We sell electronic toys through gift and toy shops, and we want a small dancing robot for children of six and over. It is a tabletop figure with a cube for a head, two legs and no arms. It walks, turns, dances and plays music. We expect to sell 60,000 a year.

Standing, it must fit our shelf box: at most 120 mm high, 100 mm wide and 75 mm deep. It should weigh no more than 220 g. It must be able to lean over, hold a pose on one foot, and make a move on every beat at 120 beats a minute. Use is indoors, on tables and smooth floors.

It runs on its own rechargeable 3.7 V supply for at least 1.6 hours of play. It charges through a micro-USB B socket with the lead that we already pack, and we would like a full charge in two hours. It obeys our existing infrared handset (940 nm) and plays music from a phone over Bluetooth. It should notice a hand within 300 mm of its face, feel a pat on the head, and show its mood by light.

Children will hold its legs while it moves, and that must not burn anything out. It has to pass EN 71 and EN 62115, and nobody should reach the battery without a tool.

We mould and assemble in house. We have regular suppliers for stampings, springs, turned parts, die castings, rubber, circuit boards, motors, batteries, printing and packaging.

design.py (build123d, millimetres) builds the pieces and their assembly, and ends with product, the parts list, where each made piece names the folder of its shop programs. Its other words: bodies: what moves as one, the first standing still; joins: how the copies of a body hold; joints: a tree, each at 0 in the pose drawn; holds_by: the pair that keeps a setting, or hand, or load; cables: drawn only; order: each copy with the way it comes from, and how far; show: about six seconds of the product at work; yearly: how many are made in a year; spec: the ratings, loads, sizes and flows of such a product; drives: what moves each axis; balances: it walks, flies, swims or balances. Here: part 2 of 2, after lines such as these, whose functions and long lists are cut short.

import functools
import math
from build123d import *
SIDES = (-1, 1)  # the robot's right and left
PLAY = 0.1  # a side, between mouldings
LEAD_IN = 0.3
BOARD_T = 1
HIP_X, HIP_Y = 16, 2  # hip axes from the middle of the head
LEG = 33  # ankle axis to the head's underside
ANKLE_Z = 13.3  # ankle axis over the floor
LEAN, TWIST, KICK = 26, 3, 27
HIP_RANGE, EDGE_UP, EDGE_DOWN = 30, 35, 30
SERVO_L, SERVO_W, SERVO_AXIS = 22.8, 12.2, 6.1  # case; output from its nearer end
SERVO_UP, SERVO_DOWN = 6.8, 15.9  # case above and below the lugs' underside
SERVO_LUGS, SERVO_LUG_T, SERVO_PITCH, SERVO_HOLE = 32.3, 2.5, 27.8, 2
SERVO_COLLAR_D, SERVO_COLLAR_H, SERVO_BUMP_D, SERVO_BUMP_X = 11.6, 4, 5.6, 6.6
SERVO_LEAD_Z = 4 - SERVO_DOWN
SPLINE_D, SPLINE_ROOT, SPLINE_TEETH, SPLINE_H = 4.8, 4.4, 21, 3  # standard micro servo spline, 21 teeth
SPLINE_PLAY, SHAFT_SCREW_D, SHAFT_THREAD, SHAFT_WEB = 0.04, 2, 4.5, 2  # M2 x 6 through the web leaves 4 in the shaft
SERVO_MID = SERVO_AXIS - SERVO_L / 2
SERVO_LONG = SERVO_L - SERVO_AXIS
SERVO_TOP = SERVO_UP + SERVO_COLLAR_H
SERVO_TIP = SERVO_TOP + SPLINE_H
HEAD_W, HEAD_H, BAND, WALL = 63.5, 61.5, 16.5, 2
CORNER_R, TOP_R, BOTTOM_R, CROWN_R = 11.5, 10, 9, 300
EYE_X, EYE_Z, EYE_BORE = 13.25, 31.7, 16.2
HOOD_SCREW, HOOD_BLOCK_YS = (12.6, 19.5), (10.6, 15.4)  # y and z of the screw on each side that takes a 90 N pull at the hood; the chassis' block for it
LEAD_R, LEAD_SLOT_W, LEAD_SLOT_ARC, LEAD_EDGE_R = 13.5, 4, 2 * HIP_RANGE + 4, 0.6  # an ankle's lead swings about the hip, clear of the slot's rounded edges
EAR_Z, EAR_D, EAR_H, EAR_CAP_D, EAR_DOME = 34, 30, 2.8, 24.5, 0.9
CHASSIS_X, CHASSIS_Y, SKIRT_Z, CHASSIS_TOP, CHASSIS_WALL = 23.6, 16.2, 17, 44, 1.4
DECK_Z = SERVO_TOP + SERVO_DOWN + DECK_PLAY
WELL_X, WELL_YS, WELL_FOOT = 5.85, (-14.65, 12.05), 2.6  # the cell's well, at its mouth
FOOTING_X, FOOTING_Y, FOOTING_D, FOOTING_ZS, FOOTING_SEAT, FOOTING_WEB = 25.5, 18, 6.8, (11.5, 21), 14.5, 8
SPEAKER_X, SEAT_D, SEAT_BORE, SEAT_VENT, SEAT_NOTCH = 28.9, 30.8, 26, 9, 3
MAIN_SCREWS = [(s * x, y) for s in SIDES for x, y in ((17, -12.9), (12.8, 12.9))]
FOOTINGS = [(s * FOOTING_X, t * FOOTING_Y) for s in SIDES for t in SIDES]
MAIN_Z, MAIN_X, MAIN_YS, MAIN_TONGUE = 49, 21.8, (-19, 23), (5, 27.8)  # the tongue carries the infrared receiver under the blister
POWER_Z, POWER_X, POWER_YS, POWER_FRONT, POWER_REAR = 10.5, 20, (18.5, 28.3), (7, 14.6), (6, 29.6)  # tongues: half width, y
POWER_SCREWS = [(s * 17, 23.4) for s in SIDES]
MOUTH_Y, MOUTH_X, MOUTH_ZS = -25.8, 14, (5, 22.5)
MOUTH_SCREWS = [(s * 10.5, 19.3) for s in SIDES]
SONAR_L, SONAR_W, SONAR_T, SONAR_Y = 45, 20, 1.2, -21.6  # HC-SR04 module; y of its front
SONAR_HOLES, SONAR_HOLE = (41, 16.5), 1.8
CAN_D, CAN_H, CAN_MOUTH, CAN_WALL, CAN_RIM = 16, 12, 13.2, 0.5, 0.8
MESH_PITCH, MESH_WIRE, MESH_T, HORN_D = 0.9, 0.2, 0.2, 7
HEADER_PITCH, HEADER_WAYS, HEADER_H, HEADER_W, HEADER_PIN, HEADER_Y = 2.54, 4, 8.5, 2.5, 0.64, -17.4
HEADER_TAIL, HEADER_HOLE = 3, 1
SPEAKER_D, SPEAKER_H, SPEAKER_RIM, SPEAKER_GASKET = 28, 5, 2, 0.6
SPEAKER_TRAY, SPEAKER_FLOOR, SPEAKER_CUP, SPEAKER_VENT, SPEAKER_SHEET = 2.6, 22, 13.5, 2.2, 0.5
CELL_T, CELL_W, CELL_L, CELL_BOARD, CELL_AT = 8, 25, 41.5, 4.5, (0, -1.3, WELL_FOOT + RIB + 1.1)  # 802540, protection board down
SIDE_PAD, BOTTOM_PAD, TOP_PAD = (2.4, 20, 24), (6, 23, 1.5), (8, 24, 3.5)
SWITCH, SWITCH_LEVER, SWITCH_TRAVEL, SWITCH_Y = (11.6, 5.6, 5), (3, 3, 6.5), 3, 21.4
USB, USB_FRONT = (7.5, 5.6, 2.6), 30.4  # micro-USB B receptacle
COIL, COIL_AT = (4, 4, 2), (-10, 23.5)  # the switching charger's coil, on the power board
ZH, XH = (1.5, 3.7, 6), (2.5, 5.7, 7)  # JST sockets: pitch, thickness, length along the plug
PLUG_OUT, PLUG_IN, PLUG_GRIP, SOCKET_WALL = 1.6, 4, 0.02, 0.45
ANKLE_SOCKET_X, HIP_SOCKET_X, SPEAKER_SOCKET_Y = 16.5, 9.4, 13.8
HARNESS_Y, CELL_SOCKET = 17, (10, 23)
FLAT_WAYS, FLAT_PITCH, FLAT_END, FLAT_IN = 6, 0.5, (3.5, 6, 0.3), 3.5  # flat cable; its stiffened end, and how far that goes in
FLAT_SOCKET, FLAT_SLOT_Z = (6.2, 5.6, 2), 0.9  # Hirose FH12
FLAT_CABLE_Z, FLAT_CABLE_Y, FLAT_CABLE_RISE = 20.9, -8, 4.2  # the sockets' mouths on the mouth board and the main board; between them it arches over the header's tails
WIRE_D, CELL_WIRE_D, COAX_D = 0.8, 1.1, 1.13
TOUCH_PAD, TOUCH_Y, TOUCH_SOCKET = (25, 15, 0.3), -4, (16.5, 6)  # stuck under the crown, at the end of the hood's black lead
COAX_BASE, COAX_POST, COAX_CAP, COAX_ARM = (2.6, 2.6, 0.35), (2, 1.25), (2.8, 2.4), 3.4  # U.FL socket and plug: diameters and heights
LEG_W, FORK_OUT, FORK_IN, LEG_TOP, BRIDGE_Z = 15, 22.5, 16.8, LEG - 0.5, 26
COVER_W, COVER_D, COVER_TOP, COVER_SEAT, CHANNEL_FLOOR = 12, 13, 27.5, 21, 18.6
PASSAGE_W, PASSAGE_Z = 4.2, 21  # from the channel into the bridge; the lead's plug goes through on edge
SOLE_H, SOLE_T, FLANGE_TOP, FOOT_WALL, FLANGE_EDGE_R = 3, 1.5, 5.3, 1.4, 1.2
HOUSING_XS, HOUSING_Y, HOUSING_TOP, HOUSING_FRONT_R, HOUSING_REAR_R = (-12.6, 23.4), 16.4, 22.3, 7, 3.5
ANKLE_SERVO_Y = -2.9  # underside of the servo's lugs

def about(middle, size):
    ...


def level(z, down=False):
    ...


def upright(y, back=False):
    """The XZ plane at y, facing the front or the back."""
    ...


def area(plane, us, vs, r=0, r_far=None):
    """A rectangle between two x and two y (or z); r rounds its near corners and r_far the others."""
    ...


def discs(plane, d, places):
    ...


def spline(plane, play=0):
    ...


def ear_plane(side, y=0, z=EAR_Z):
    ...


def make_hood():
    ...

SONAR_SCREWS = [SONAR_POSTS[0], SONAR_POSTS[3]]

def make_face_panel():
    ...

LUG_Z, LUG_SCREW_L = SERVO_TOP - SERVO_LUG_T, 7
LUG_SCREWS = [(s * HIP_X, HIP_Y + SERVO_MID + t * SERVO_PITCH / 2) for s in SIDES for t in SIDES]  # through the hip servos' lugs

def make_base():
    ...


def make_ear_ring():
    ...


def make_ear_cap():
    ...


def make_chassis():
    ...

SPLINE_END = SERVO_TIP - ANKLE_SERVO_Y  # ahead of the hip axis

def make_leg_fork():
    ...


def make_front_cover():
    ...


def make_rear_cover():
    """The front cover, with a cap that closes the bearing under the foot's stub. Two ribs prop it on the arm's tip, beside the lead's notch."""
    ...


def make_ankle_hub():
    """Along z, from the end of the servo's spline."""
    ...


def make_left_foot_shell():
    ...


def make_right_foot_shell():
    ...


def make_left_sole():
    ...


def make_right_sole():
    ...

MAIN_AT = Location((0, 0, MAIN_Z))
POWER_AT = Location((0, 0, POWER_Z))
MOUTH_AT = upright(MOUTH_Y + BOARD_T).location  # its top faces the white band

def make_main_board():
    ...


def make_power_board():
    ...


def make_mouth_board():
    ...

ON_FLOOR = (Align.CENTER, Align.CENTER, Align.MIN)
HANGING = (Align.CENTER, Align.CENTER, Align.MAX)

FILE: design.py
def make_servo_case():
    """The lugs' underside is at z = 0, the output on the z axis, the lead at +x."""
    with BuildPart() as case:
        extrude(area(level(-SERVO_DOWN), (-SERVO_LONG, SERVO_AXIS), about(0, SERVO_W), 0.6), SERVO_UP + SERVO_DOWN)
        with BuildSketch():
            with Locations((SERVO_MID, 0)):
                RectangleRounded(SERVO_LUGS, SERVO_W, 1)
                with GridLocations(SERVO_PITCH, 0, 2, 1):
                    Circle(SERVO_HOLE / 2, mode=Mode.SUBTRACT)
        extrude(amount=SERVO_LUG_T)
        with BuildSketch(level(SERVO_UP)):
            Circle(SERVO_COLLAR_D / 2)
            with Locations((-SERVO_BUMP_X, 0)):
                Circle(SERVO_BUMP_D / 2)
        extrude(amount=SERVO_COLLAR_H)
        with Locations((0, 0, SERVO_TOP)):
            Hole(SPLINE_D / 2 + 0.05, 2)
        with Locations((SERVO_AXIS, 0, SERVO_LEAD_Z)):
            Box(3, 3.9, 1.7, mode=Mode.SUBTRACT)  # where the lead comes out
    return case.part


def make_servo_output():
    with BuildPart() as output:
        extrude(discs(level(SERVO_TOP), SPLINE_D, [(0, 0)]), -2)
        extrude(spline(level(SERVO_TOP)), SPLINE_H)
        with Locations((0, 0, SERVO_TIP)):
            Hole(SHAFT_SCREW_D / 2, SHAFT_THREAD)
    return output.part


def make_sonar_board():
    """The cans stand on z = 0; chips and the angled header are on the back."""
    pin_z = SONAR_Y - HEADER_Y
    spacer = MAIN_Z - HEADER_H - EYE_Z - HEADER_W
    with BuildPart() as board:
        extrude(area(Plane.XY, about(0, SONAR_L), about(0, SONAR_W), 1), -SONAR_T)
        with GridLocations(*SONAR_HOLES, 2, 2):
            Hole(SONAR_HOLE / 2)
        with Locations((0, 0, -SONAR_T)):
            with Locations((-14.5, 0), (14.5, 0)):
                Box(3.9, 8.7, 1.5, align=HANGING)
            with Locations((0, -3)):
                Box(8.7, 3.9, 1.5, align=HANGING)
        with Locations((0, spacer + HEADER_W / 2, pin_z)):
            Box(HEADER_WAYS * HEADER_PITCH, HEADER_W, HEADER_W - 0.2)
        for x in header_pins():
            extrude(area(level(-SONAR_T), about(x, HEADER_PIN), about(spacer - 1, HEADER_PIN)), pin_z + SONAR_T)
            extrude(area(level(pin_z - HEADER_PIN / 2), about(x, HEADER_PIN), (spacer - 1 - HEADER_PIN / 2, spacer + HEADER_W + 5.5)), HEADER_PIN)
    return board.part


def header_pins():
    return [(k - (HEADER_WAYS - 1) / 2) * HEADER_PITCH for k in range(HEADER_WAYS)]


def make_sonar_can():
    outer, inner, mouth = CAN_D / 2, CAN_D / 2 - CAN_WALL, CAN_MOUTH / 2
    with BuildPart() as can:
        with BuildSketch(Plane.XZ) as profile:
            Polygon((0, 0), (outer, 0), (outer, CAN_H), (mouth, CAN_H), (mouth, CAN_H - CAN_RIM), (inner, CAN_H - CAN_RIM), (inner, 1), (0, 1), align=None)
            fillet(profile.vertices().group_by(Axis.Y)[-1], 0.4)
        revolve(axis=Axis.Z)
    return can.part


def make_sonar_mesh():
    """The black liner of a can, closed by its mesh."""
    inner, top = CAN_D / 2 - CAN_WALL, CAN_H - CAN_RIM
    count = round(CAN_MOUTH / MESH_PITCH)
    with BuildPart() as mesh:
        extrude(discs(level(1), 2 * inner, [(0, 0)]), top - 1)
        extrude(discs(level(CAN_H / 2), CAN_MOUTH, [(0, 0)]), top - MESH_T - CAN_H / 2, mode=Mode.SUBTRACT)
        with BuildSketch(level(top)):
            with Locations(*[p for p in GridLocations(MESH_PITCH, MESH_PITCH, count, count).local_locations if p.position.length < CAN_MOUTH / 2 - MESH_PITCH / 2]):
                Rectangle(MESH_PITCH - MESH_WIRE, MESH_PITCH - MESH_WIRE)
        extrude(amount=-MESH_T, mode=Mode.SUBTRACT)
    return mesh.part


def make_sonar_horn():
    """The bright cone on the piezo disc."""
    low, top = CAN_H / 2, CAN_H - CAN_RIM - 0.6
    with BuildPart() as horn:
        with BuildSketch(Plane.XZ):
            Polygon((0, low), (1, low), (1, top - 1.8), (HORN_D / 2, top - 0.3), (HORN_D / 2, top), (0, top - 1.6), align=None)
        revolve(axis=Axis.Z)
    return horn.part


def make_speaker_basket():
    a, b, g, t = SPEAKER_D / 2 - SPEAKER_RIM - 0.8, SPEAKER_FLOOR / 2 - 1, -SPEAKER_GASKET, SPEAKER_SHEET
    with BuildPart() as basket:
        with BuildSketch(Plane.XZ):
            Polygon((0, -SPEAKER_TRAY), (0, -SPEAKER_TRAY - t), (b + 0.4, -SPEAKER_TRAY - t), (a + t, g - t), (SPEAKER_D / 2, g - t), (SPEAKER_D / 2, 0),
                    (SPEAKER_D / 2 - SPEAKER_RIM, 0), (SPEAKER_D / 2 - SPEAKER_RIM, g), (a, g), (b, -SPEAKER_TRAY), align=None)
        revolve(axis=Axis.Z)
        with PolarLocations((SPEAKER_CUP / 2 + b) / 2, 6):
            Hole(SPEAKER_VENT / 2)
        extrude(discs(level(-SPEAKER_H), SPEAKER_CUP, [(0, 0)]), SPEAKER_H - SPEAKER_TRAY)  # the magnet in its cup
        with Locations((0, -(SPEAKER_CUP / 2 + b) / 2, -SPEAKER_TRAY - t)):
            Box(5, 2.6, 0.6, align=HANGING)  # solder tags
    return basket.part


def make_speaker_cone():
    a, g, c, film = SPEAKER_D / 2 - SPEAKER_RIM, -SPEAKER_GASKET, 0.4 * SPEAKER_CUP, 0.25
    roll, low = a - 3, 0.6 - SPEAKER_TRAY
    with BuildPart() as cone:
        with BuildSketch(Plane.XZ):
            with BuildLine():
                for up in (0, film):
                    Line((a, g + up), (a - 0.8, g + up))
                    SagittaArc((a - 0.8, g + up), (roll, g + up), -0.2)
                    Line((roll, g + up), (c, low + up))
                    RadiusArc((c, low + up), (0, low + up + c / 4), -2.2 * c)
                Line((a, g), (a, g + film))
                Line((0, low + c / 4), (0, low + c / 4 + film))
            make_face()
        revolve(axis=Axis.Z)
    return cone.part


def make_cell():
    """Standing on its protection board."""
    with BuildPart() as cell:
        extrude(area(level(CELL_BOARD), about(0, CELL_T), about(0, CELL_W), 1.5), CELL_L - CELL_BOARD)
        fillet(cell.edges().group_by(Axis.Z)[-1], 0.8)
        extrude(area(Plane.XY, about(0, CELL_T / 2), about(0, CELL_W - 1.5), 0.5), CELL_BOARD)
    return cell.part


def make_foam_pad(size):
    with BuildPart() as pad:
        Box(*size)
    return pad.part


def make_touch_pad():
    """A flexible strip, lying to the crown's curve."""
    with BuildPart() as strip:
        extrude(area(level(MAIN_Z), about(0, TOUCH_PAD[0]), about(TOUCH_Y, TOUCH_PAD[1]), 1), HEAD_H - MAIN_Z)
        with Locations((0, 0, HEAD_H - CROWN_R)):
            Sphere(CROWN_R - WALL, rotation=(90, 0, 0), mode=Mode.INTERSECT)
            Sphere(CROWN_R - WALL - TOUCH_PAD[2], rotation=(90, 0, 0), mode=Mode.SUBTRACT)
    return strip.part


def make_switch_body():
    with BuildPart() as body:
        Box(*SWITCH, align=ON_FLOOR)
        with Locations((0, 0, SWITCH[2])):
            Box(SWITCH_LEVER[0] + SWITCH_TRAVEL, SWITCH_LEVER[1] + PLAY, 1, align=HANGING, mode=Mode.SUBTRACT)
    return body.part


def make_switch_slider():
    with BuildPart() as slider:
        with Locations((0, 0, SWITCH[2] - 1)):
            Box(*SWITCH_LEVER[:2], SWITCH_LEVER[2] + 1, align=ON_FLOOR)
        chamfer(slider.edges().group_by(Axis.Z)[-1], LEAD_IN)
    return slider.part


def make_usb_socket():
    """Micro-USB B: 6.9 x 1.85 inside, with its tongue; the mouth is at y = 0 and faces +y."""
    wide, deep, high = USB
    with BuildPart() as socket:
        extrude(area(upright(0), about(0, wide), (0, high), 0.9, 0.4), deep)
        extrude(area(upright(0), about(0, 6.9), about(high / 2, 1.85), 0.7, 0.2), 3.5, mode=Mode.SUBTRACT)
        extrude(area(upright(-0.7), about(0, 5), about(high / 2 + 0.3, 0.6)), 3)
    return socket.part


def make_charger_coil():
    with BuildPart() as coil:
        Box(*COIL, align=ON_FLOOR)
        fillet(coil.edges().filter_by(Axis.Z), 0.5)
    return coil.part


def make_header_socket():
    with BuildPart() as strip:
        Box(HEADER_WAYS * HEADER_PITCH, HEADER_W, HEADER_H, align=ON_FLOOR)
        with Locations(*[(x, 0, HEADER_H) for x in header_pins()]):
            Box(0.9, 0.9, 6.5, align=HANGING, mode=Mode.SUBTRACT)
        with Locations(*[(x, 0, 0) for x in header_pins()]):
            Box(HEADER_PIN, HEADER_PIN, HEADER_TAIL, align=HANGING)
    return strip.part


def make_flat_socket():
    """It stands on z = 0; the mouth is at y = 0 and faces -y."""
    wide, deep, high = FLAT_SOCKET
    with BuildPart() as socket:
        extrude(area(Plane.XY, about(0, wide), (0, deep)), high)
        extrude(area(upright(0, back=True), about(0, FLAT_END[0] + PLAY), about(FLAT_SLOT_Z, FLAT_END[2] - PLUG_GRIP)), FLAT_IN, mode=Mode.SUBTRACT)
    return socket.part


def make_flat_end():
    wide, length, thick = FLAT_END
    with BuildPart() as end:
        extrude(area(upright(FLAT_IN), about(0, wide), about(FLAT_SLOT_Z, thick)), length)
    return end.part


def make_coax_socket():
    with BuildPart() as socket:
        Box(*COAX_BASE, align=ON_FLOOR)
        Cylinder(COAX_POST[0] / 2, COAX_POST[1], align=ON_FLOOR)
    return socket.part


def make_coax_plug():
    """The lead leaves toward +y."""
    with BuildPart() as plug:
        extrude(discs(level(COAX_BASE[2]), COAX_CAP[0], [(0, 0)]), COAX_CAP[1] - COAX_BASE[2])
        extrude(area(level(COAX_CAP[1], down=True), about(0, COAX_POST[0]), (0, COAX_ARM)), COAX_D + 0.4)
        Cylinder((COAX_POST[0] - PLUG_GRIP) / 2, COAX_POST[1], align=ON_FLOOR, mode=Mode.SUBTRACT)
    return plug.part


def jst_width(series, ways):
    return (ways - 1) * series[0] + (3 if series == ZH else 4.9)


def jst_cavity(series, ways, play=0):
    """The plug's section, with its key."""
    wide, thick = jst_width(series, ways) - 2 * SOCKET_WALL - play, series[1] - 2 * SOCKET_WALL - play
    with BuildSketch(level(0, down=True)) as section:
        Rectangle(wide, thick)
        with Locations((wide / 2, thick / 2), (-wide / 2, thick / 2)):
            Rectangle(1, 1, mode=Mode.SUBTRACT)
    return section.sketch


def make_socket(series, ways):
    """The mouth is at z = 0 and faces +z."""
    with BuildPart() as socket:
        Box(jst_width(series, ways), *series[1:], align=HANGING)
        extrude(jst_cavity(series, ways), PLUG_IN, mode=Mode.SUBTRACT)
    return socket.part


def make_plug(series, ways):
    with BuildPart() as plug:
        Box(jst_width(series, ways) - 0.4, series[1] - 0.5, PLUG_OUT, align=ON_FLOOR)
        extrude(jst_cavity(series, ways, -PLUG_GRIP), PLUG_IN)
        with Locations((0, 0, PLUG_OUT)):
            with GridLocations(series[0], 0, ways, 1):
                Hole(0.4 * series[0], 1)
    return plug.part


def make_screw(d, length, head_d, head_h, point):
    """Cross-recessed pan head; it bears on z = 0."""
    with BuildPart() as screw:
        with BuildSketch(Plane.XZ) as profile:
            tip = (0.2, 0.8 * d) if point else (0.38 * d, 0.12 * d)
            Polygon((0, -length), (tip[0], -length), (d / 2, tip[1] - length), (d / 2, 0), (head_d / 2, 0), (head_d / 2, head_h), (0, head_h), align=None)
            fillet(profile.vertices().group_by(Axis.Y)[-1].sort_by(Axis.X)[-1], head_h / 2)
        revolve(axis=Axis.Z)
        with Locations((0, 0, head_h)):
            for turn in (0, 90):
                Box(d, d / 4, head_h / 2, rotation=(0, 0, turn), align=HANGING, mode=Mode.SUBTRACT)
    return screw.part


# ================================================================ where the links stand
RIGHT_LEG = Pos(0, 0, ANKLE_Z) * Rot(0, -LEAN, 0)
HEAD = RIGHT_LEG * Rot(0, 0, -TWIST) * Pos(HIP_X, -HIP_Y, LEG)
LEFT_LEG = HEAD * Pos(HIP_X, HIP_Y, -LEG)
RIGHT_FOOT = Location()
LEFT_FOOT = LEFT_LEG * Rot(0, -KICK, 0) * Pos(0, 0, -ANKLE_Z)
LEGS, FEET = (RIGHT_LEG, LEFT_LEG), (RIGHT_FOOT, LEFT_FOOT)
X, Y, Z = Vector(1, 0, 0), Vector(0, 1, 0), Vector(0, 0, 1)


def place(frame, origin, z_dir=Z, x_dir=X):
    return frame * Plane(origin, x_dir, z_dir).location


def point(frame, at=(0, 0, 0)):
    return [round(v, 4) for v in (frame * Pos(*at)).position]


def way(frame, direction):
    return [round(v, 6) for v in (frame * Pos(*direction)).position - frame.position]


SONAR = place(HEAD, (0, SONAR_Y, EYE_Z), -Y)
EYES = [SONAR * Pos(s * EYE_X, 0, 0) for s in SIDES]
SPEAKERS = [place(HEAD, (s * SPEAKER_X, 0, EAR_Z), s * X, s * Z) for s in SIDES]
SWITCH_AT = place(HEAD, (0, SWITCH_Y, POWER_Z), -Z)
SOCKET_Z, POWER_TOP = MAIN_Z - ZH[1] / 2, POWER_Z + BOARD_T
SERVO_SOCKET_XS = (-ANKLE_SOCKET_X, -HIP_SOCKET_X, HIP_SOCKET_X, ANKLE_SOCKET_X)
SERVO_SOCKETS = [place(HEAD, (x, MAIN_YS[1], SOCKET_Z), Y) for x in SERVO_SOCKET_XS]
SPEAKER_SOCKETS = [place(HEAD, (s * MAIN_X, SPEAKER_SOCKET_Y, SOCKET_Z), s * X, -s * Y) for s in SIDES]
HARNESS_SOCKETS = [place(HEAD, (0, MAIN_YS[1], SOCKET_Z), Y), place(HEAD, (0, HARNESS_Y, POWER_TOP + ZH[2]))]
CELL_SOCKET_AT = place(HEAD, (*CELL_SOCKET, POWER_TOP + XH[2]))
MAIN_TOP = MAIN_Z + BOARD_T
FLAT_SOCKETS = [place(HEAD, (0, FLAT_CABLE_Y, MAIN_TOP)), place(HEAD, (0, MOUTH_Y + BOARD_T, FLAT_CABLE_Z), Y)]
TOUCH_SOCKET_AT = place(HEAD, (*TOUCH_SOCKET, MAIN_TOP))

if __name__ == "__main__":
    fork, front_cover, rear_cover, hub = make_leg_fork(), make_front_cover(), make_rear_cover(), make_ankle_hub()
    ear_ring, ear_cap = make_ear_ring(), make_ear_cap()
    servo, output = make_servo_case(), make_servo_output()
    can, mesh, horn = make_sonar_can(), make_sonar_mesh(), make_sonar_horn()
    basket, cone = make_speaker_basket(), make_speaker_cone()
    sockets, plugs = ({ways: make(ZH, ways) for ways in (2, 3, 6)} for make in (make_socket, make_plug))
    flat_socket, flat_end = make_flat_socket(), make_flat_end()
    shaft_screw = make_screw(2, 6, 4, 1.6, False)
    sonar_screw, lug_screw = (make_screw(1.7, length, 3.2, 1.4, True) for length in (5, LUG_SCREW_L))
    board_screw, chassis_screw = (make_screw(2, length, 3.8, 1.66, True) for length in (5, 8))
    assembly = Compound(children=[
        RIGHT_FOOT * make_right_sole(),  # Right sole-1
        RIGHT_FOOT * make_right_foot_shell(),  # Right foot shell-1
        LEFT_FOOT * make_left_sole(),  # Left sole-1
        LEFT_FOOT * make_left_foot_shell(),  # Left foot shell-1
        *[place(foot, (0, ANKLE_SERVO_Y, ANKLE_Z), -Y, -s * X) * servo for s, foot in zip(SIDES, FEET)],  # Ankle servo
        *[place(leg, (0, ANKLE_SERVO_Y, 0), -Y) * output for leg in LEGS],  # Ankle output
        *[leg * fork for leg in LEGS],  # Leg fork
        *[leg * front_cover for leg in LEGS],  # Front cover
        *[leg * Rot(0, 0, 180) * rear_cover for leg in LEGS],  # Rear cover
        *[place(leg, (0, -SPLINE_END, 0), -Y) * hub for leg in LEGS],  # Ankle hub
        *[place(leg, (0, -SPLINE_END - SHAFT_WEB, 0), -Y) * shaft_screw for leg in LEGS],  # Shaft screw
        *[place(leg, (0, 0, LEG - SPLINE_H - SHAFT_WEB), -Z) * shaft_screw for leg in LEGS],  # Shaft screw
        *[place(leg, (0, 0, LEG + SERVO_TOP), -Z, Y) * output for leg in LEGS],  # Hip output
        *[place(HEAD, (s * HIP_X, HIP_Y, SERVO_TOP), -Z, Y) * servo for s in SIDES],  # Hip servo
        *[place(HEAD, (x, y, SERVO_TOP)) * lug_screw for x, y in LUG_SCREWS],  # Servo screw
        HEAD * make_base(),  # Base-1
        HEAD * make_chassis(),  # Chassis-1
        HEAD * make_face_panel(),  # Face panel-1
        HEAD * make_hood(),  # Hood-1
        HEAD * make_touch_pad(),  # Touch pad-1
        *[HEAD * ear_plane(s).location * ear_ring for s in SIDES],  # Ear ring
        *[HEAD * ear_plane(s).location * ear_cap for s in SIDES],  # Ear cap
        *[place(HEAD, (x, y, FOOTING_SEAT)) * chassis_screw for x, y in FOOTINGS],  # Chassis screw
        *[HEAD * ear_plane(s, *HOOD_SCREW).location * chassis_screw for s in SIDES],  # Hood screw
        HEAD * MAIN_AT * make_main_board(),  # Main board-1
        HEAD * POWER_AT * make_power_board(),  # Power board-1
        HEAD * MOUTH_AT * make_mouth_board(),  # Mouth board-1
        *[place(HEAD, (x, y, MAIN_TOP)) * board_screw for x, y in MAIN_SCREWS],  # Board screw
        *[place(HEAD, (x, y, POWER_TOP)) * board_screw for x, y in POWER_SCREWS],  # Board screw
        *[place(HEAD, (x, MOUTH_Y + BOARD_T, z), Y) * board_screw for x, z in MOUTH_SCREWS],  # Board screw
        SONAR * make_sonar_board(),  # Range finder-1
        *[eye * can for eye in EYES],  # Eye can
        *[eye * mesh for eye in EYES],  # Eye mesh
        *[eye * horn for eye in EYES],  # Eye horn
        *[place(HEAD, (x, SONAR_Y + SONAR_T, z), Y) * sonar_screw for x, z in SONAR_SCREWS],  # Range finder screw
        *[at * basket for at in SPEAKERS],  # Speaker
        *[at * cone for at in SPEAKERS],  # Speaker cone
        place(HEAD, CELL_AT) * make_cell(),  # Cell-1
        *[place(HEAD, Vector(CELL_AT) + (s * (CELL_T + SIDE_PAD[0]) / 2, 0, CELL_L - 3 - SIDE_PAD[2] / 2)) * make_foam_pad(SIDE_PAD) for s in SIDES],  # Side pad
        place(HEAD, Vector(CELL_AT) + (CELL_L + TOP_PAD[2] / 2) * Z) * make_foam_pad(TOP_PAD),  # Top pad-1
        place(HEAD, Vector(CELL_AT) - BOTTOM_PAD[2] / 2 * Z) * make_foam_pad(BOTTOM_PAD),  # Bottom pad-1
        SWITCH_AT * make_switch_body(),  # Power switch-1
        SWITCH_AT * Pos(-SWITCH_TRAVEL / 2, 0, 0) * make_switch_slider(),  # Switch slider-1
        place(HEAD, (0, USB_FRONT, POWER_TOP)) * make_usb_socket(),  # USB socket-1
        place(HEAD, (*COIL_AT, POWER_TOP)) * make_charger_coil(),  # Charger coil-1
        place(HEAD, (0, HEADER_Y, MAIN_Z), -Z) * make_header_socket(),  # Range finder socket-1
        *[at * sockets[3] for at in SERVO_SOCKETS],  # Servo socket
        *[at * plugs[3] for at in SERVO_SOCKETS],  # Servo plug
        *[at * sockets[2] for at in SPEAKER_SOCKETS],  # Speaker socket
        *[at * plugs[2] for at in SPEAKER_SOCKETS],  # Speaker plug
        HARNESS_SOCKETS[0] * sockets[6],  # Supply socket-1
        HARNESS_SOCKETS[1] * sockets[6],  # Harness socket-1
        *[at * plugs[6] for at in HARNESS_SOCKETS],  # Harness plug
        CELL_SOCKET_AT * make_socket(XH, 2),  # Cell socket-1
        CELL_SOCKET_AT * make_plug(XH, 2),  # Cell plug-1
        *[at * flat_socket for at in FLAT_SOCKETS],  # Flat cable socket
        *[at * flat_end for at in FLAT_SOCKETS],  # Flat cable end
        TOUCH_SOCKET_AT * make_coax_socket(),  # Touch socket-1
        TOUCH_SOCKET_AT * make_coax_plug(),  # Touch plug-1
    ])


# ================================================================ leads
def wires(colours, stations, d=WIRE_D):
    """Wires side by side. A station is body, frame, point, heading, and the step from one wire to the next."""
    middle = (len(colours) - 1) / 2
    return [{"d": d, "finish": f"{colour} plastic",
             "through": [[body, point(frame, Vector(at) + (k - middle) * Vector(step)), way(frame, Vector(heading).normalized())] for body, frame, at, heading, step in stations]}
            for k, colour in enumerate(colours)]


SERVO_COLOURS = ("brown", "red", "orange")  # GND, VSERVO and pulse, from -x in every socket
FLAT = WIRE_D + 0.05  # pitch of wires that lie together
PLUG_Y, LEAD_Y = MAIN_YS[1] + PLUG_OUT, HIP_Y + LEAD_R
# Behind the chassis an ankle's lead lies in a free S with 12 of slack; the hip's whole swing takes 2.
SLACK_LOOP = [((17.5, LEAD_Y + 0.5, 15), (0, 0.2, 1)), ((18.5, 21, 19), Y), ((18.5, 25.5, 23.5), Z), ((18.5, 22, 27.5), -Y), ((18, 18.5, 31.5), Z), ((17, 23, 36.5), (0, 1, 0.4))]


def up_to_socket(x, step=FLAT):
    """Behind the chassis, and forward into a plug under the main board."""
    return [("head", HEAD, (x, PLUG_Y + 3.2, SOCKET_Z - 4), Z, step * X), ("head", HEAD, (x, PLUG_Y - 0.5, SOCKET_Z), -Y, ZH[0] * X)]


def ankle_lead(side):
    name, k = ("right", 0) if side < 0 else ("left", 1)
    foot, leg = (f"{name} foot", FEET[k]), (f"{name} leg", LEGS[k])
    exit_y, behind, run = ANKLE_SERVO_Y - SERVO_LEAD_Z, HOUSING_Y - FOOT_WALL - 0.9, (CHANNEL_FLOOR + COVER_SEAT) / 2 + 0.3
    bend = (behind - exit_y) / 2
    return wires(SERVO_COLOURS[::-side], [
        (*foot, (side * (1 - SERVO_AXIS), exit_y, ANKLE_Z), -side * X, FLAT * Z),
        (*foot, (-side * SERVO_AXIS, exit_y, ANKLE_Z), -side * X, FLAT * Z),
        (*foot, (-side * (SERVO_AXIS + bend), exit_y + bend, ANKLE_Z), Y, FLAT * Z),
        (*foot, (-side * SERVO_AXIS, behind, ANKLE_Z), side * X, FLAT * Z),
        (*foot, (-side * bend, behind, ANKLE_Z), side * X, FLAT * Z),
        (*foot, (0, behind + bend, ANKLE_Z - 0.6), Y, FLAT * Z),  # through the hollow stub
        (*leg, (0, run, 5), Z, -side * FLAT * X),
        (*leg, (0, run, PASSAGE_Z - 1.5), Z, -side * FLAT * X),
        (*leg, (0, FORK_IN, PASSAGE_Z + 3.6), (0, -1, 1), -side * FLAT * X),
        (*leg, (0, LEAD_R, LEG_TOP - 2), Z, -side * FLAT * X),
        (*leg, (0, LEAD_R, LEG + WALL), Z, -side * FLAT * X),  # it swings with the leg along the base's slot
        *[("head", HEAD, (side * x, y, z), heading, -side * FLAT * X) for (x, y, z), heading in SLACK_LOOP],
        *[(*station[:4], -side * station[4]) for station in up_to_socket(side * ANKLE_SOCKET_X)]])


def hip_lead(side):
    z = SERVO_TOP - SERVO_LEAD_Z
    return wires(SERVO_COLOURS[::-side], [
        ("head", HEAD, (side * HIP_X, HIP_Y + SERVO_AXIS - 1, z), Y, -side * FLAT * X),
        ("head", HEAD, (side * HIP_X, CHASSIS_Y - 4, z), Y, -side * FLAT * X),
        ("head", HEAD, (side * (HIP_SOCKET_X + 2), MAIN_YS[1] - 1, DECK_Z + 1), (-0.4 * side, 1, 1), -side * FLAT * X),
        *[(*station[:4], -side * station[4]) for station in up_to_socket(side * HIP_SOCKET_X)]])


def speaker_lead(side):
    """Both speakers have the same lead, red from the plus tag to pin 1, so their cones move outward together."""
    x, out = SPEAKER_X - SPEAKER_TRAY - 1.4, MAIN_X + PLUG_OUT
    return wires(("red", "black")[::-side], [
        ("head", HEAD, (side * x, SPEAKER_CUP / 2 + 2, EAR_Z), Y, -FLAT * Z),
        ("head", HEAD, (side * x, SEAT_D / 2, EAR_Z), Y, -FLAT * Z),
        ("head", HEAD, (side * (x + 0.7), SEAT_D / 2 + 4, EAR_Z + 4), Z, FLAT * Y),
        ("head", HEAD, (side * (out + 3.4), SPEAKER_SOCKET_Y + 1, SOCKET_Z - 3.4), (0, -0.6, 1), ZH[0] * Y),
        ("head", HEAD, (side * (out - 0.5), SPEAKER_SOCKET_Y, SOCKET_Z), -side * X, ZH[0] * Y)])


HARNESS = wires(("black", "blue", "white", "yellow", "orange", "red"), [
    ("head", HEAD, (0, HARNESS_Y, POWER_TOP + ZH[2] + PLUG_OUT - 0.5), Z, ZH[0] * X),
    ("head", HEAD, (0, MAIN_YS[1] - 1, DECK_Z + 4), (0, 0.7, 1), FLAT * X),
    *up_to_socket(0, 1.2)])
CELL_PLUG_Z = POWER_TOP + XH[2] + PLUG_OUT
CELL_LEAD = wires(("red", "black"), [
    ("head", HEAD, (0, CELL_AT[1] + CELL_W / 2 - 0.8, CELL_AT[2] + 2), Y, 1.2 * Z),
    ("head", HEAD, (0, WELL_YS[1] + 0.2, CELL_AT[2] + 2), Y, 1.2 * Z),
    ("head", HEAD, (4.5, LEAD_Y, CELL_AT[2] + 2), X, 1.2 * Z),
    ("head", HEAD, (CELL_SOCKET[0] - 0.5, LEAD_Y, POWER_TOP), Z, -1.2 * X),
    ("head", HEAD, (CELL_SOCKET[0] - 0.5, LEAD_Y, CELL_PLUG_Z), Z, -1.2 * X),
    ("head", HEAD, (CELL_SOCKET[0], (LEAD_Y + CELL_SOCKET[1]) / 2, CELL_PLUG_Z + 3.8), Y, -1.8 * X),
    ("head", HEAD, (*CELL_SOCKET, CELL_PLUG_Z - 0.5), -Z, -XH[0] * X)], CELL_WIRE_D)
FLAT_OUT = FLAT_END[1] - FLAT_IN - 0.5
FLAT_CABLE = wires(["white"] * FLAT_WAYS, [("head", HEAD, (0, y, z), heading, FLAT_PITCH * X) for y, z, heading in (
    (MOUTH_Y + BOARD_T + FLAT_SLOT_Z, FLAT_CABLE_Z + FLAT_OUT, Z),
    (MOUTH_Y + BOARD_T + FLAT_SLOT_Z, MAIN_Z, Z),
    (MAIN_YS[0], MAIN_TOP + FLAT_CABLE_RISE, Y),
    (FLAT_CABLE_Y - FLAT_OUT, MAIN_TOP + FLAT_SLOT_Z, Y))], 0.3)

# The touch lead is 130 long: it is plugged in with the hood lying beside the head, and settles in one wide turn over the board.
COAX_ZS = (MAIN_TOP + COAX_CAP[1] - COAX_D / 2 - 0.2, HEAD_H - WALL - TOUCH_PAD[2] - COAX_D / 2 - PLAY)
COAX_LOOP_X, COAX_LOOP_YS, COAX_LOOP_Z = 17, (-10, 19.5), MAIN_TOP + 4.5
TOUCH_LEAD = wires(["black"], [("head", HEAD, at, heading, X) for at, heading in (
    ((TOUCH_SOCKET[0], TOUCH_SOCKET[1] + COAX_ARM - 0.5, COAX_ZS[0]), Y),
    ((0, COAX_LOOP_YS[1], COAX_LOOP_Z), -X),
    ((-COAX_LOOP_X, sum(COAX_LOOP_YS) / 2, COAX_LOOP_Z), -Y),
    ((0, COAX_LOOP_YS[0], COAX_LOOP_Z), X),
    ((COAX_LOOP_X, 0, COAX_LOOP_Z + 1), Y),
    ((COAX_LOOP_X / 2, 10, COAX_LOOP_Z + 2), -X),
    ((0, TOUCH_Y + TOUCH_PAD[1] / 4, COAX_ZS[1]), -Y))], COAX_D)


# ================================================================ product
BLUE, WHITE, BLACK = "#25aedb plastic", "#f1f1f3 plastic", "black plastic"
SERVO = "hobby servo micro 9 g, plastic gears, low-voltage type for one lithium cell, 3 to 6 V, 0.15 N m at 4.8 V"
HIP_SERVO = "hobby servo micro 13 g, brass gears and output shaft, low-voltage type for one lithium cell, 3 to 6 V, 0.15 N m at 4.8 V"
RANGE_FINDER = "ultrasonic range finder module HC-SR04P, 40 kHz, 3.3 V 3 mA"
LOUDSPEAKER = "small loudspeaker 28 x 5, 8 ohm, 1 W"
SLIDE_SWITCH = "slide switch SPDT, 11.6 x 5.6, 3 mm travel, lever 6.5, 0.5 A"
SHAFT_TAPPED = [{"male": False, "d": SHAFT_SCREW_D, "pitch": 0.4, "from": [0, 0, SERVO_TIP], "to": [0, 0, SERVO_TIP - SHAFT_THREAD]}]
# Of its 0.15 N m and 500 deg/s at 4.8 V, a servo gives the torque of 3.2 V (all four stalled) and the speed of 3.45 V (all running); steady use is a third of stall.
SERVO_RATING = {"rated": 0.033, "peak": 0.1, "speed": 360}


def made(name, material, finish):
    return {name: {"folder": name.lower().replace(" ", "_"), "material": material, "finish": finish}}

def bought(name, what, material, finish, grams, **more):
    return {name: {"bought": what, "material": material, "finish": finish, "grams": grams, **more}}


def copies(name, *numbers):
    return [f"{name}-{n}" for n in numbers]


def put(names, frame=HEAD, direction=Z, travel=20):
    return {"put": [names] if isinstance(names, str) else names, "from": way(frame, direction), "travel": travel}


def leg_copies(n):
    return [f"{name}-{n}" for name in ("Leg fork", "Front cover", "Rear cover", "Ankle hub", "Ankle output", "Hip output")] + copies("Shaft screw", n, n + 2)


def leg_steps(n, hand):
    leg, foot = LEGS[n - 1], FEET[n - 1]
    return [
        put(f"Leg fork-{n}", leg, -Z),
        put(f"Shaft screw-{n + 2}", leg, -Z, 45),
        {"group": f"{hand} foot", "steps": [{"put": [f"{hand} foot shell-1"]}, put([f"Ankle servo-{n}", f"Ankle output-{n}"], foot, -Z, 25), put(f"{hand} sole-1", foot, -Z)]},
        put(f"@{hand} foot", leg, -Z, 35),
        put(f"Rear cover-{n}", leg, Y),
        put(f"Ankle hub-{n}", leg, -Y),
        put(f"Shaft screw-{n}", leg, -Y)]


MAIN_SOCKETS = ["Range finder socket-1", "Supply socket-1", *copies("Servo socket", 1, 2, 3, 4), *copies("Speaker socket", 1, 2)]
TOP_SOCKETS = ["Flat cable socket-1", "Touch socket-1"]
PADS = ["Side pad-1", "Side pad-2", "Top pad-1", "Bottom pad-1"]
POWER_SOCKETS = ["USB socket-1", "Harness socket-1", "Cell socket-1", "Charger coil-1"]  # the coil is soldered on with them

product = {
    "name": "Cube-head dancing biped robot",
    "yearly": 60000,
    "pieces": {
        **made("Hood", "ABS", BLUE), **made("Face panel", "ABS", BLUE), **made("Base", "PC", WHITE), **made("Chassis", "ABS", BLACK),
        **made("Ear ring", "ABS", WHITE), **made("Ear cap", "ABS", BLUE),
        **made("Leg fork", "ABS", BLUE), **made("Front cover", "ABS", BLUE), **made("Rear cover", "ABS", BLUE), **made("Ankle hub", "acetal (POM)", BLACK),
        **made("Left foot shell", "ABS", BLUE), **made("Right foot shell", "ABS", BLUE), **made("Left sole", "ABS", WHITE), **made("Right sole", "ABS", WHITE),
        **made("Main board", "FR4", "green"), **made("Power board", "FR4", "green"), **made("Mouth board", "FR4", "green"),
        **bought("Hip servo", HIP_SERVO, "PA6-GF30", BLACK, 12.8), **bought("Hip output", HIP_SERVO, "brass", "brass", 0.6, threads=SHAFT_TAPPED),
        **bought("Ankle servo", SERVO, "PA6-GF30", BLACK, 8.6), **bought("Ankle output", SERVO, "acetal (POM)", WHITE, 0.4, threads=SHAFT_TAPPED),
        **bought("Range finder", RANGE_FINDER, "FR4", "#1b3f8f plastic", 4.3), **bought("Eye can", RANGE_FINDER, "aluminium", "aluminium", 1.1),
        **bought("Eye mesh", RANGE_FINDER, "PA6", "#141414 plastic", 0.9), **bought("Eye horn", RANGE_FINDER, "aluminium", "aluminium", 0.1),
        **bought("Speaker", LOUDSPEAKER, "steel", "black paint", 5.3), **bought("Speaker cone", LOUDSPEAKER, "polyester film", BLACK, 0.16, flexible=True),
        **bought("Cell", "lithium polymer pouch cell 802540, 3.7 V, 800 mAh, 5 C, for charging at 0.5 A, with a protection board that carries its own thermistor cut-off", "foil pouch, lithium polymer", "silver foil", 16.5),
        **bought("Touch pad", "self-adhesive capacitive touch electrode 25 x 15, with 1.13 shielded lead, 130 long", "polyimide film", BLACK, 0.16),
        **bought("Side pad", "self-adhesive foam pad 2.4 x 20 x 24", "foam", "grey foam", 0.08), **bought("Top pad", "self-adhesive foam pad 3.5 x 8 x 24", "foam", "grey foam", 0.05),
        **bought("Bottom pad", "self-adhesive foam pad 1.5 x 6 x 23", "foam", "grey foam", 0.015),
        **bought("Touch socket", "U.FL board socket", "brass", "brass", 0.02), **bought("Touch plug", "U.FL plug for 1.13 lead", "brass", "brass", 0.05),
        **bought("Flat cable socket", "flat cable socket FH12-6S, 6 ways, 0.5 pitch", "PA6", WHITE, 0.1),
        **bought("Flat cable end", "stiffened plug end of a flat cable, 6 ways, 0.5 pitch", "polyester film", "#1b3f8f plastic", 0.01),
        **bought("Power switch", SLIDE_SWITCH, "zinc steel", "zinc steel", 0.7), **bought("Switch slider", SLIDE_SWITCH, "acetal (POM)", BLACK, 0.1),
        **bought("USB socket", "micro-USB B board socket, 5 V 1.8 A", "stainless steel", "stainless steel", 0.25),
        **bought("Charger coil", "shielded power inductor 4 x 4 x 2, 2.2 uH, 1.5 A", "steel", "black paint", 0.16),
        **bought("Range finder socket", "four-way board socket for 0.64 square pins, 2.54 pitch", "PBT-GF30", BLACK, 0.17),
        **bought("Servo socket", "JST ZH socket S3B-ZR, 3 pins, 1 A", "PA6", WHITE, 0.12), **bought("Servo plug", "JST ZH plug ZHR-3, 1 A", "PA6", WHITE, 0.08),
        **bought("Speaker socket", "JST ZH socket S2B-ZR, 2 pins, 1 A", "PA6", WHITE, 0.09), **bought("Speaker plug", "JST ZH plug ZHR-2, 1 A", "PA6", WHITE, 0.06),
        **bought("Supply socket", "JST ZH socket S6B-ZR, 6 pins, 1 A each", "PA6", WHITE, 0.22), **bought("Harness socket", "JST ZH socket B6B-ZR, 6 pins, 1 A each", "PA6", WHITE, 0.22),
        **bought("Harness plug", "JST ZH plug ZHR-6, 1 A each", "PA6", WHITE, 0.15),
        **bought("Cell socket", "JST XH socket B2B-XH-A, 2 pins, 3 A", "PA6", WHITE, 0.25), **bought("Cell plug", "JST XH plug XHP-2, 3 A", "PA6", WHITE, 0.2),
        "Shaft screw": {"bought": "ISO7045 M2x6"},
        "Chassis screw": {"bought": "TAPPING 2x8"}, "Hood screw": {"bought": "TAPPING 2x8"},
        "Board screw": {"bought": "TAPPING 2x5"}, "Range finder screw": {"bought": "TAPPING 1.7x5"}, "Servo screw": {"bought": f"TAPPING 1.7x{LUG_SCREW_L}"},
    },
    "bodies": {
        "right foot": ["Right sole-1", "Right foot shell-1", "Ankle servo-1"],
        "right leg": leg_copies(1),
        "head": ["Base-1", "Chassis-1", "Face panel-1", "Hood-1", "Touch pad-1", "Main board-1", "Power board-1", "Mouth board-1", "Range finder-1", "Cell-1", *PADS,
                 "Power switch-1", "Cell plug-1", *MAIN_SOCKETS, *POWER_SOCKETS, *copies("Board screw", *range(1, 9)), *copies("Chassis screw", 1, 2, 3, 4), *copies("Servo plug", 1, 2, 3, 4),
                 *TOP_SOCKETS, "Flat cable socket-2", "Touch plug-1", *copies("Hood screw", 1, 2), *copies("Servo screw", 1, 2, 3, 4),
                 *[f"{name}-{n}" for n in (1, 2) for name in ("Hip servo", "Ear ring", "Ear cap", "Eye can", "Eye mesh", "Eye horn", "Range finder screw",
                                                              "Speaker", "Speaker cone", "Speaker plug", "Harness plug", "Flat cable end")]],
        "left leg": leg_copies(2),
        "left foot": ["Left sole-1", "Left foot shell-1", "Ankle servo-2"],
        "slider": ["Switch slider-1"],
    },
    "joins": [
        ["Hood-1", "Base-1", "snap"], ["Hood-1", "Chassis-1", "snap"], ["Face panel-1", "Base-1", "snap"],
        ["Right sole-1", "Right foot shell-1", "snap"], ["Left sole-1", "Left foot shell-1", "snap"],
        *[[pad, "Cell-1", "glue"] for pad in PADS], ["Touch pad-1", "Hood-1", "glue"],
        *[[f"{a}-{n}", b.format(n), how] for n in (1, 2) for a, b, how in (
            ("Front cover", "Leg fork-{}", "press"), ("Rear cover", "Leg fork-{}", "press"), ("Front cover", "Leg fork-{}", "snap"), ("Rear cover", "Leg fork-{}", "snap"),
            ("Ear ring", "Hood-1", "glue"), ("Ear cap", "Ear ring-{}", "glue"), ("Speaker", "Chassis-1", "glue"))],
        *[[f"Speaker plug-{n}", f"Speaker socket-{n}", "press"] for n in (1, 2)],
        *[[f"Servo plug-{n}", f"Servo socket-{n}", "press"] for n in (1, 2, 3, 4)],
        ["Harness plug-1", "Supply socket-1", "press"], ["Harness plug-2", "Harness socket-1", "press"], ["Cell plug-1", "Cell socket-1", "press"],
        *[[f"Flat cable end-{n}", f"Flat cable socket-{n}", "press"] for n in (1, 2)], ["Touch plug-1", "Touch socket-1", "press"],
        *[[name, "Main board-1", "solder"] for name in MAIN_SOCKETS + TOP_SOCKETS], ["Flat cable socket-2", "Mouth board-1", "solder"],
        *[[name, "Power board-1", "solder"] for name in POWER_SOCKETS + ["Power switch-1"]],
    ],
    # A hip has its 30 degrees each way when the other turns with it; alone, it brings the feet together at 16.
    "joints": [
        {"name": "right ankle", "type": "hinge", "on": "right foot", "moves": "right leg", "at": point(RIGHT_LEG), "axis": list(Y), "range": [LEAN - EDGE_UP, LEAN + EDGE_DOWN]},
        {"name": "right hip", "type": "hinge", "on": "right leg", "moves": "head", "at": point(RIGHT_LEG, LEG * Z), "axis": way(HEAD, Z), "range": [TWIST - HIP_RANGE, TWIST + HIP_RANGE]},
        {"name": "left hip", "type": "hinge", "on": "head", "moves": "left leg", "at": point(LEFT_LEG, LEG * Z), "axis": way(HEAD, Z), "range": [-HIP_RANGE, HIP_RANGE]},
        {"name": "left ankle", "type": "hinge", "on": "left leg", "moves": "left foot", "at": point(LEFT_LEG), "axis": way(LEFT_LEG, Y), "range": [KICK - EDGE_UP, KICK + EDGE_DOWN]},
        {"name": "power", "type": "slide", "on": "head", "moves": "slider", "at": point(SWITCH_AT), "axis": way(HEAD, X), "range": [0, SWITCH_TRAVEL], "holds_by": ["Switch slider-1", "Power switch-1"]},
    ],
    "drives": [{"joint": f"{hand} {joint.lower()}", "by": [f"{joint} servo-{n}", f"{joint} output-{n}"], **SERVO_RATING}
               for n, hand in ((1, "right"), (2, "left")) for joint in ("Ankle", "Hip")],
    "balances": True,
    # Rails:
    #   USB   5 V, 0.5 A, to the switching charger on the power board, which charges the cell at 0.5 A.
    #   CELL  3.7 V, 3 A, from the protected cell by its 24 AWG lead and XH plug, through a 3 A fuse to the MOSFET that the slide switch works; off cuts all drives.
    #   VBAT  3.7 V, 2.3 A peak (four servos at 0.48 A, amplifier, logic), by three pairs of the six-wire harness to the main board.
    #   VSERVO  VBAT behind a shunt and a MOSFET. The controller reads the current and cuts this rail when it stays over 0.4 A for two seconds (a blocked servo) or passes 2.6 A.
    #         Cell, fuse, switches and plugs have 0.24 ohm, so four stalled servos get 3.2 V of 3.7, and 3.05 V of the 3.55 at which dancing stops with a twentieth of the charge left.
    #   3V3   0.6 A, from the AP2112K regulator behind an MT3608 step-up converter, which holds 4 V whatever the servos draw: controller with Bluetooth audio, sound memory, infrared receiver, range finder, mouth, the shunt's amplifier.
    # Loads:
    #   Each servo has its own driver and potentiometer; GND, VSERVO and a pulse line reach it by a three-wire lead from its ZH socket.
    #   Both speakers hang on the PAM8302 amplifier, 0.7 W each at most, by two-wire leads. The range finder plugs into the four-way socket.
    #   The touch pad's shielded lead plugs into the U.FL socket.
    "cables": [cable for side in SIDES for lead in (ankle_lead, hip_lead, speaker_lead) for cable in lead(side)] + HARNESS + CELL_LEAD + FLAT_CABLE + TOUCH_LEAD,
    # Leads are laid in as their pieces go on, plug first: an ankle's goes through the heel's window, the rear arm and the base, while that is still open from above.
    "order": [
        {"put": ["Base-1"]},
        {"group": "power", "steps": [{"put": ["Power board-1"]}, put(POWER_SOCKETS), put(["Power switch-1", "Switch slider-1"], HEAD, -Z)]},
        {"put": ["@power"], "path": [way(HEAD, -0.8 * Y), way(HEAD, 30 * Z)]},
        put(copies("Board screw", 5, 6)),
        put("Harness plug-2"),
        *[put([f"Hip servo-{n}", f"Hip output-{n}"], HEAD, Z, 30) for n in (1, 2)],
        put(copies("Servo screw", 1, 2, 3, 4), HEAD, Z, 30),
        # The line's servo tester holds each servo at its middle (1.5 ms) while fork or hub goes on the nearest tooth, with the leg straight ahead and the sole square.
        *leg_steps(2, "Left"), *leg_steps(1, "Right"),
        {"group": "cell", "steps": [{"put": ["Cell-1"]}, *[put(pad, HEAD, side) for pad, side in zip(PADS, (-X, X, Z, -Z))]]},
        {"group": "chassis", "steps": [
            {"put": ["Chassis-1"]}, put("@cell", HEAD, Z, 45),
            *[put([f"Speaker-{n}", f"Speaker cone-{n}"], HEAD, s * X) for n, s in zip((1, 2), SIDES)]]},
        put("@chassis", HEAD, Z, 30),
        put(copies("Chassis screw", 1, 2, 3, 4), HEAD, Z, 45),
        {"group": "mouth", "steps": [{"put": ["Mouth board-1"]}, put("Flat cable socket-2", HEAD, Y), put("Flat cable end-2")]},
        {"group": "face", "steps": [
            {"put": ["Face panel-1"]}, put("@mouth", HEAD, Y), put(copies("Board screw", 7, 8), HEAD, Y),
            put(["Range finder-1", *[f"Eye {part}-{n}" for part in ("can", "mesh", "horn") for n in (1, 2)]], HEAD, Y),
            put(copies("Range finder screw", 1, 2), HEAD, Y)]},
        put("@face", HEAD, Z, 50),
        {"group": "main", "steps": [{"put": ["Main board-1"]}, put(TOP_SOCKETS), put(MAIN_SOCKETS, HEAD, -Z)]},
        put("@main", HEAD, Z, 25),
        put(copies("Board screw", 1, 2, 3, 4)),
        {"put": ["Flat cable end-1"], "path": [way(HEAD, -(FLAT_IN + 0.5) * Y), way(HEAD, 15 * Z)]},
        put([*copies("Servo plug", 1, 2, 3, 4), "Harness plug-1"], HEAD, Y),
        *[put(f"Speaker plug-{n}", HEAD, s * X) for n, s in zip((1, 2), SIDES)],
        {"put": ["Cell plug-1"], "path": [way(HEAD, 8 * Z), way(HEAD, 15 * Y)]},  # the cell is connected last
        # First power-up: what is left of half a tooth (8.6 degrees at a hip, 4.3 at an ankle) is trimmed out on a flat gauge and stored in the controller. Then the legs are closed.
        *[put(f"Front cover-{n}", leg, -Y) for n, leg in zip((1, 2), LEGS)],
        {"group": "hood", "steps": [{"put": ["Hood-1"]}, put("Touch pad-1", HEAD, -Z, 50), *[put(f"Ear {part}-{n}", HEAD * ear_plane(s).location) for n, s in zip((1, 2), SIDES) for part in ("ring", "cap")]]},
        put("Touch plug-1"),
        put("@hood", HEAD, Z, 50),
        *[put(f"Hood screw-{n}", HEAD * ear_plane(s, *HOOD_SCREW).location) for n, s in zip((1, 2), SIDES)],
    ],
    "show": [
        {"light": True, "seconds": 0.3},
        {"move": {"right hip": 22, "left hip": -18, "left ankle": 20}, "seconds": 0.8},
        {"move": {"right hip": -20, "left hip": 20, "left ankle": 40}, "seconds": 1},
        {"move": {"right hip": TWIST, "left hip": 0, "left ankle": KICK}, "seconds": 0.6},
        {"move": {"right ankle": LEAN}, "seconds": 0.8},
        {"move": {"right hip": TWIST + 20, "left hip": -20}, "seconds": 0.5},
        {"move": {"right hip": TWIST - 20, "left hip": 20}, "seconds": 0.8},
        {"move": {"right ankle": -7, "right hip": TWIST, "left hip": 0}, "seconds": 0.9},
        {"move": {"right ankle": 0, "right hip": 0, "left ankle": 0}, "seconds": 0.6},
    ],
    "spec": {"grams": 206, "volts": 3.7, "run_hours": 1.6},
}
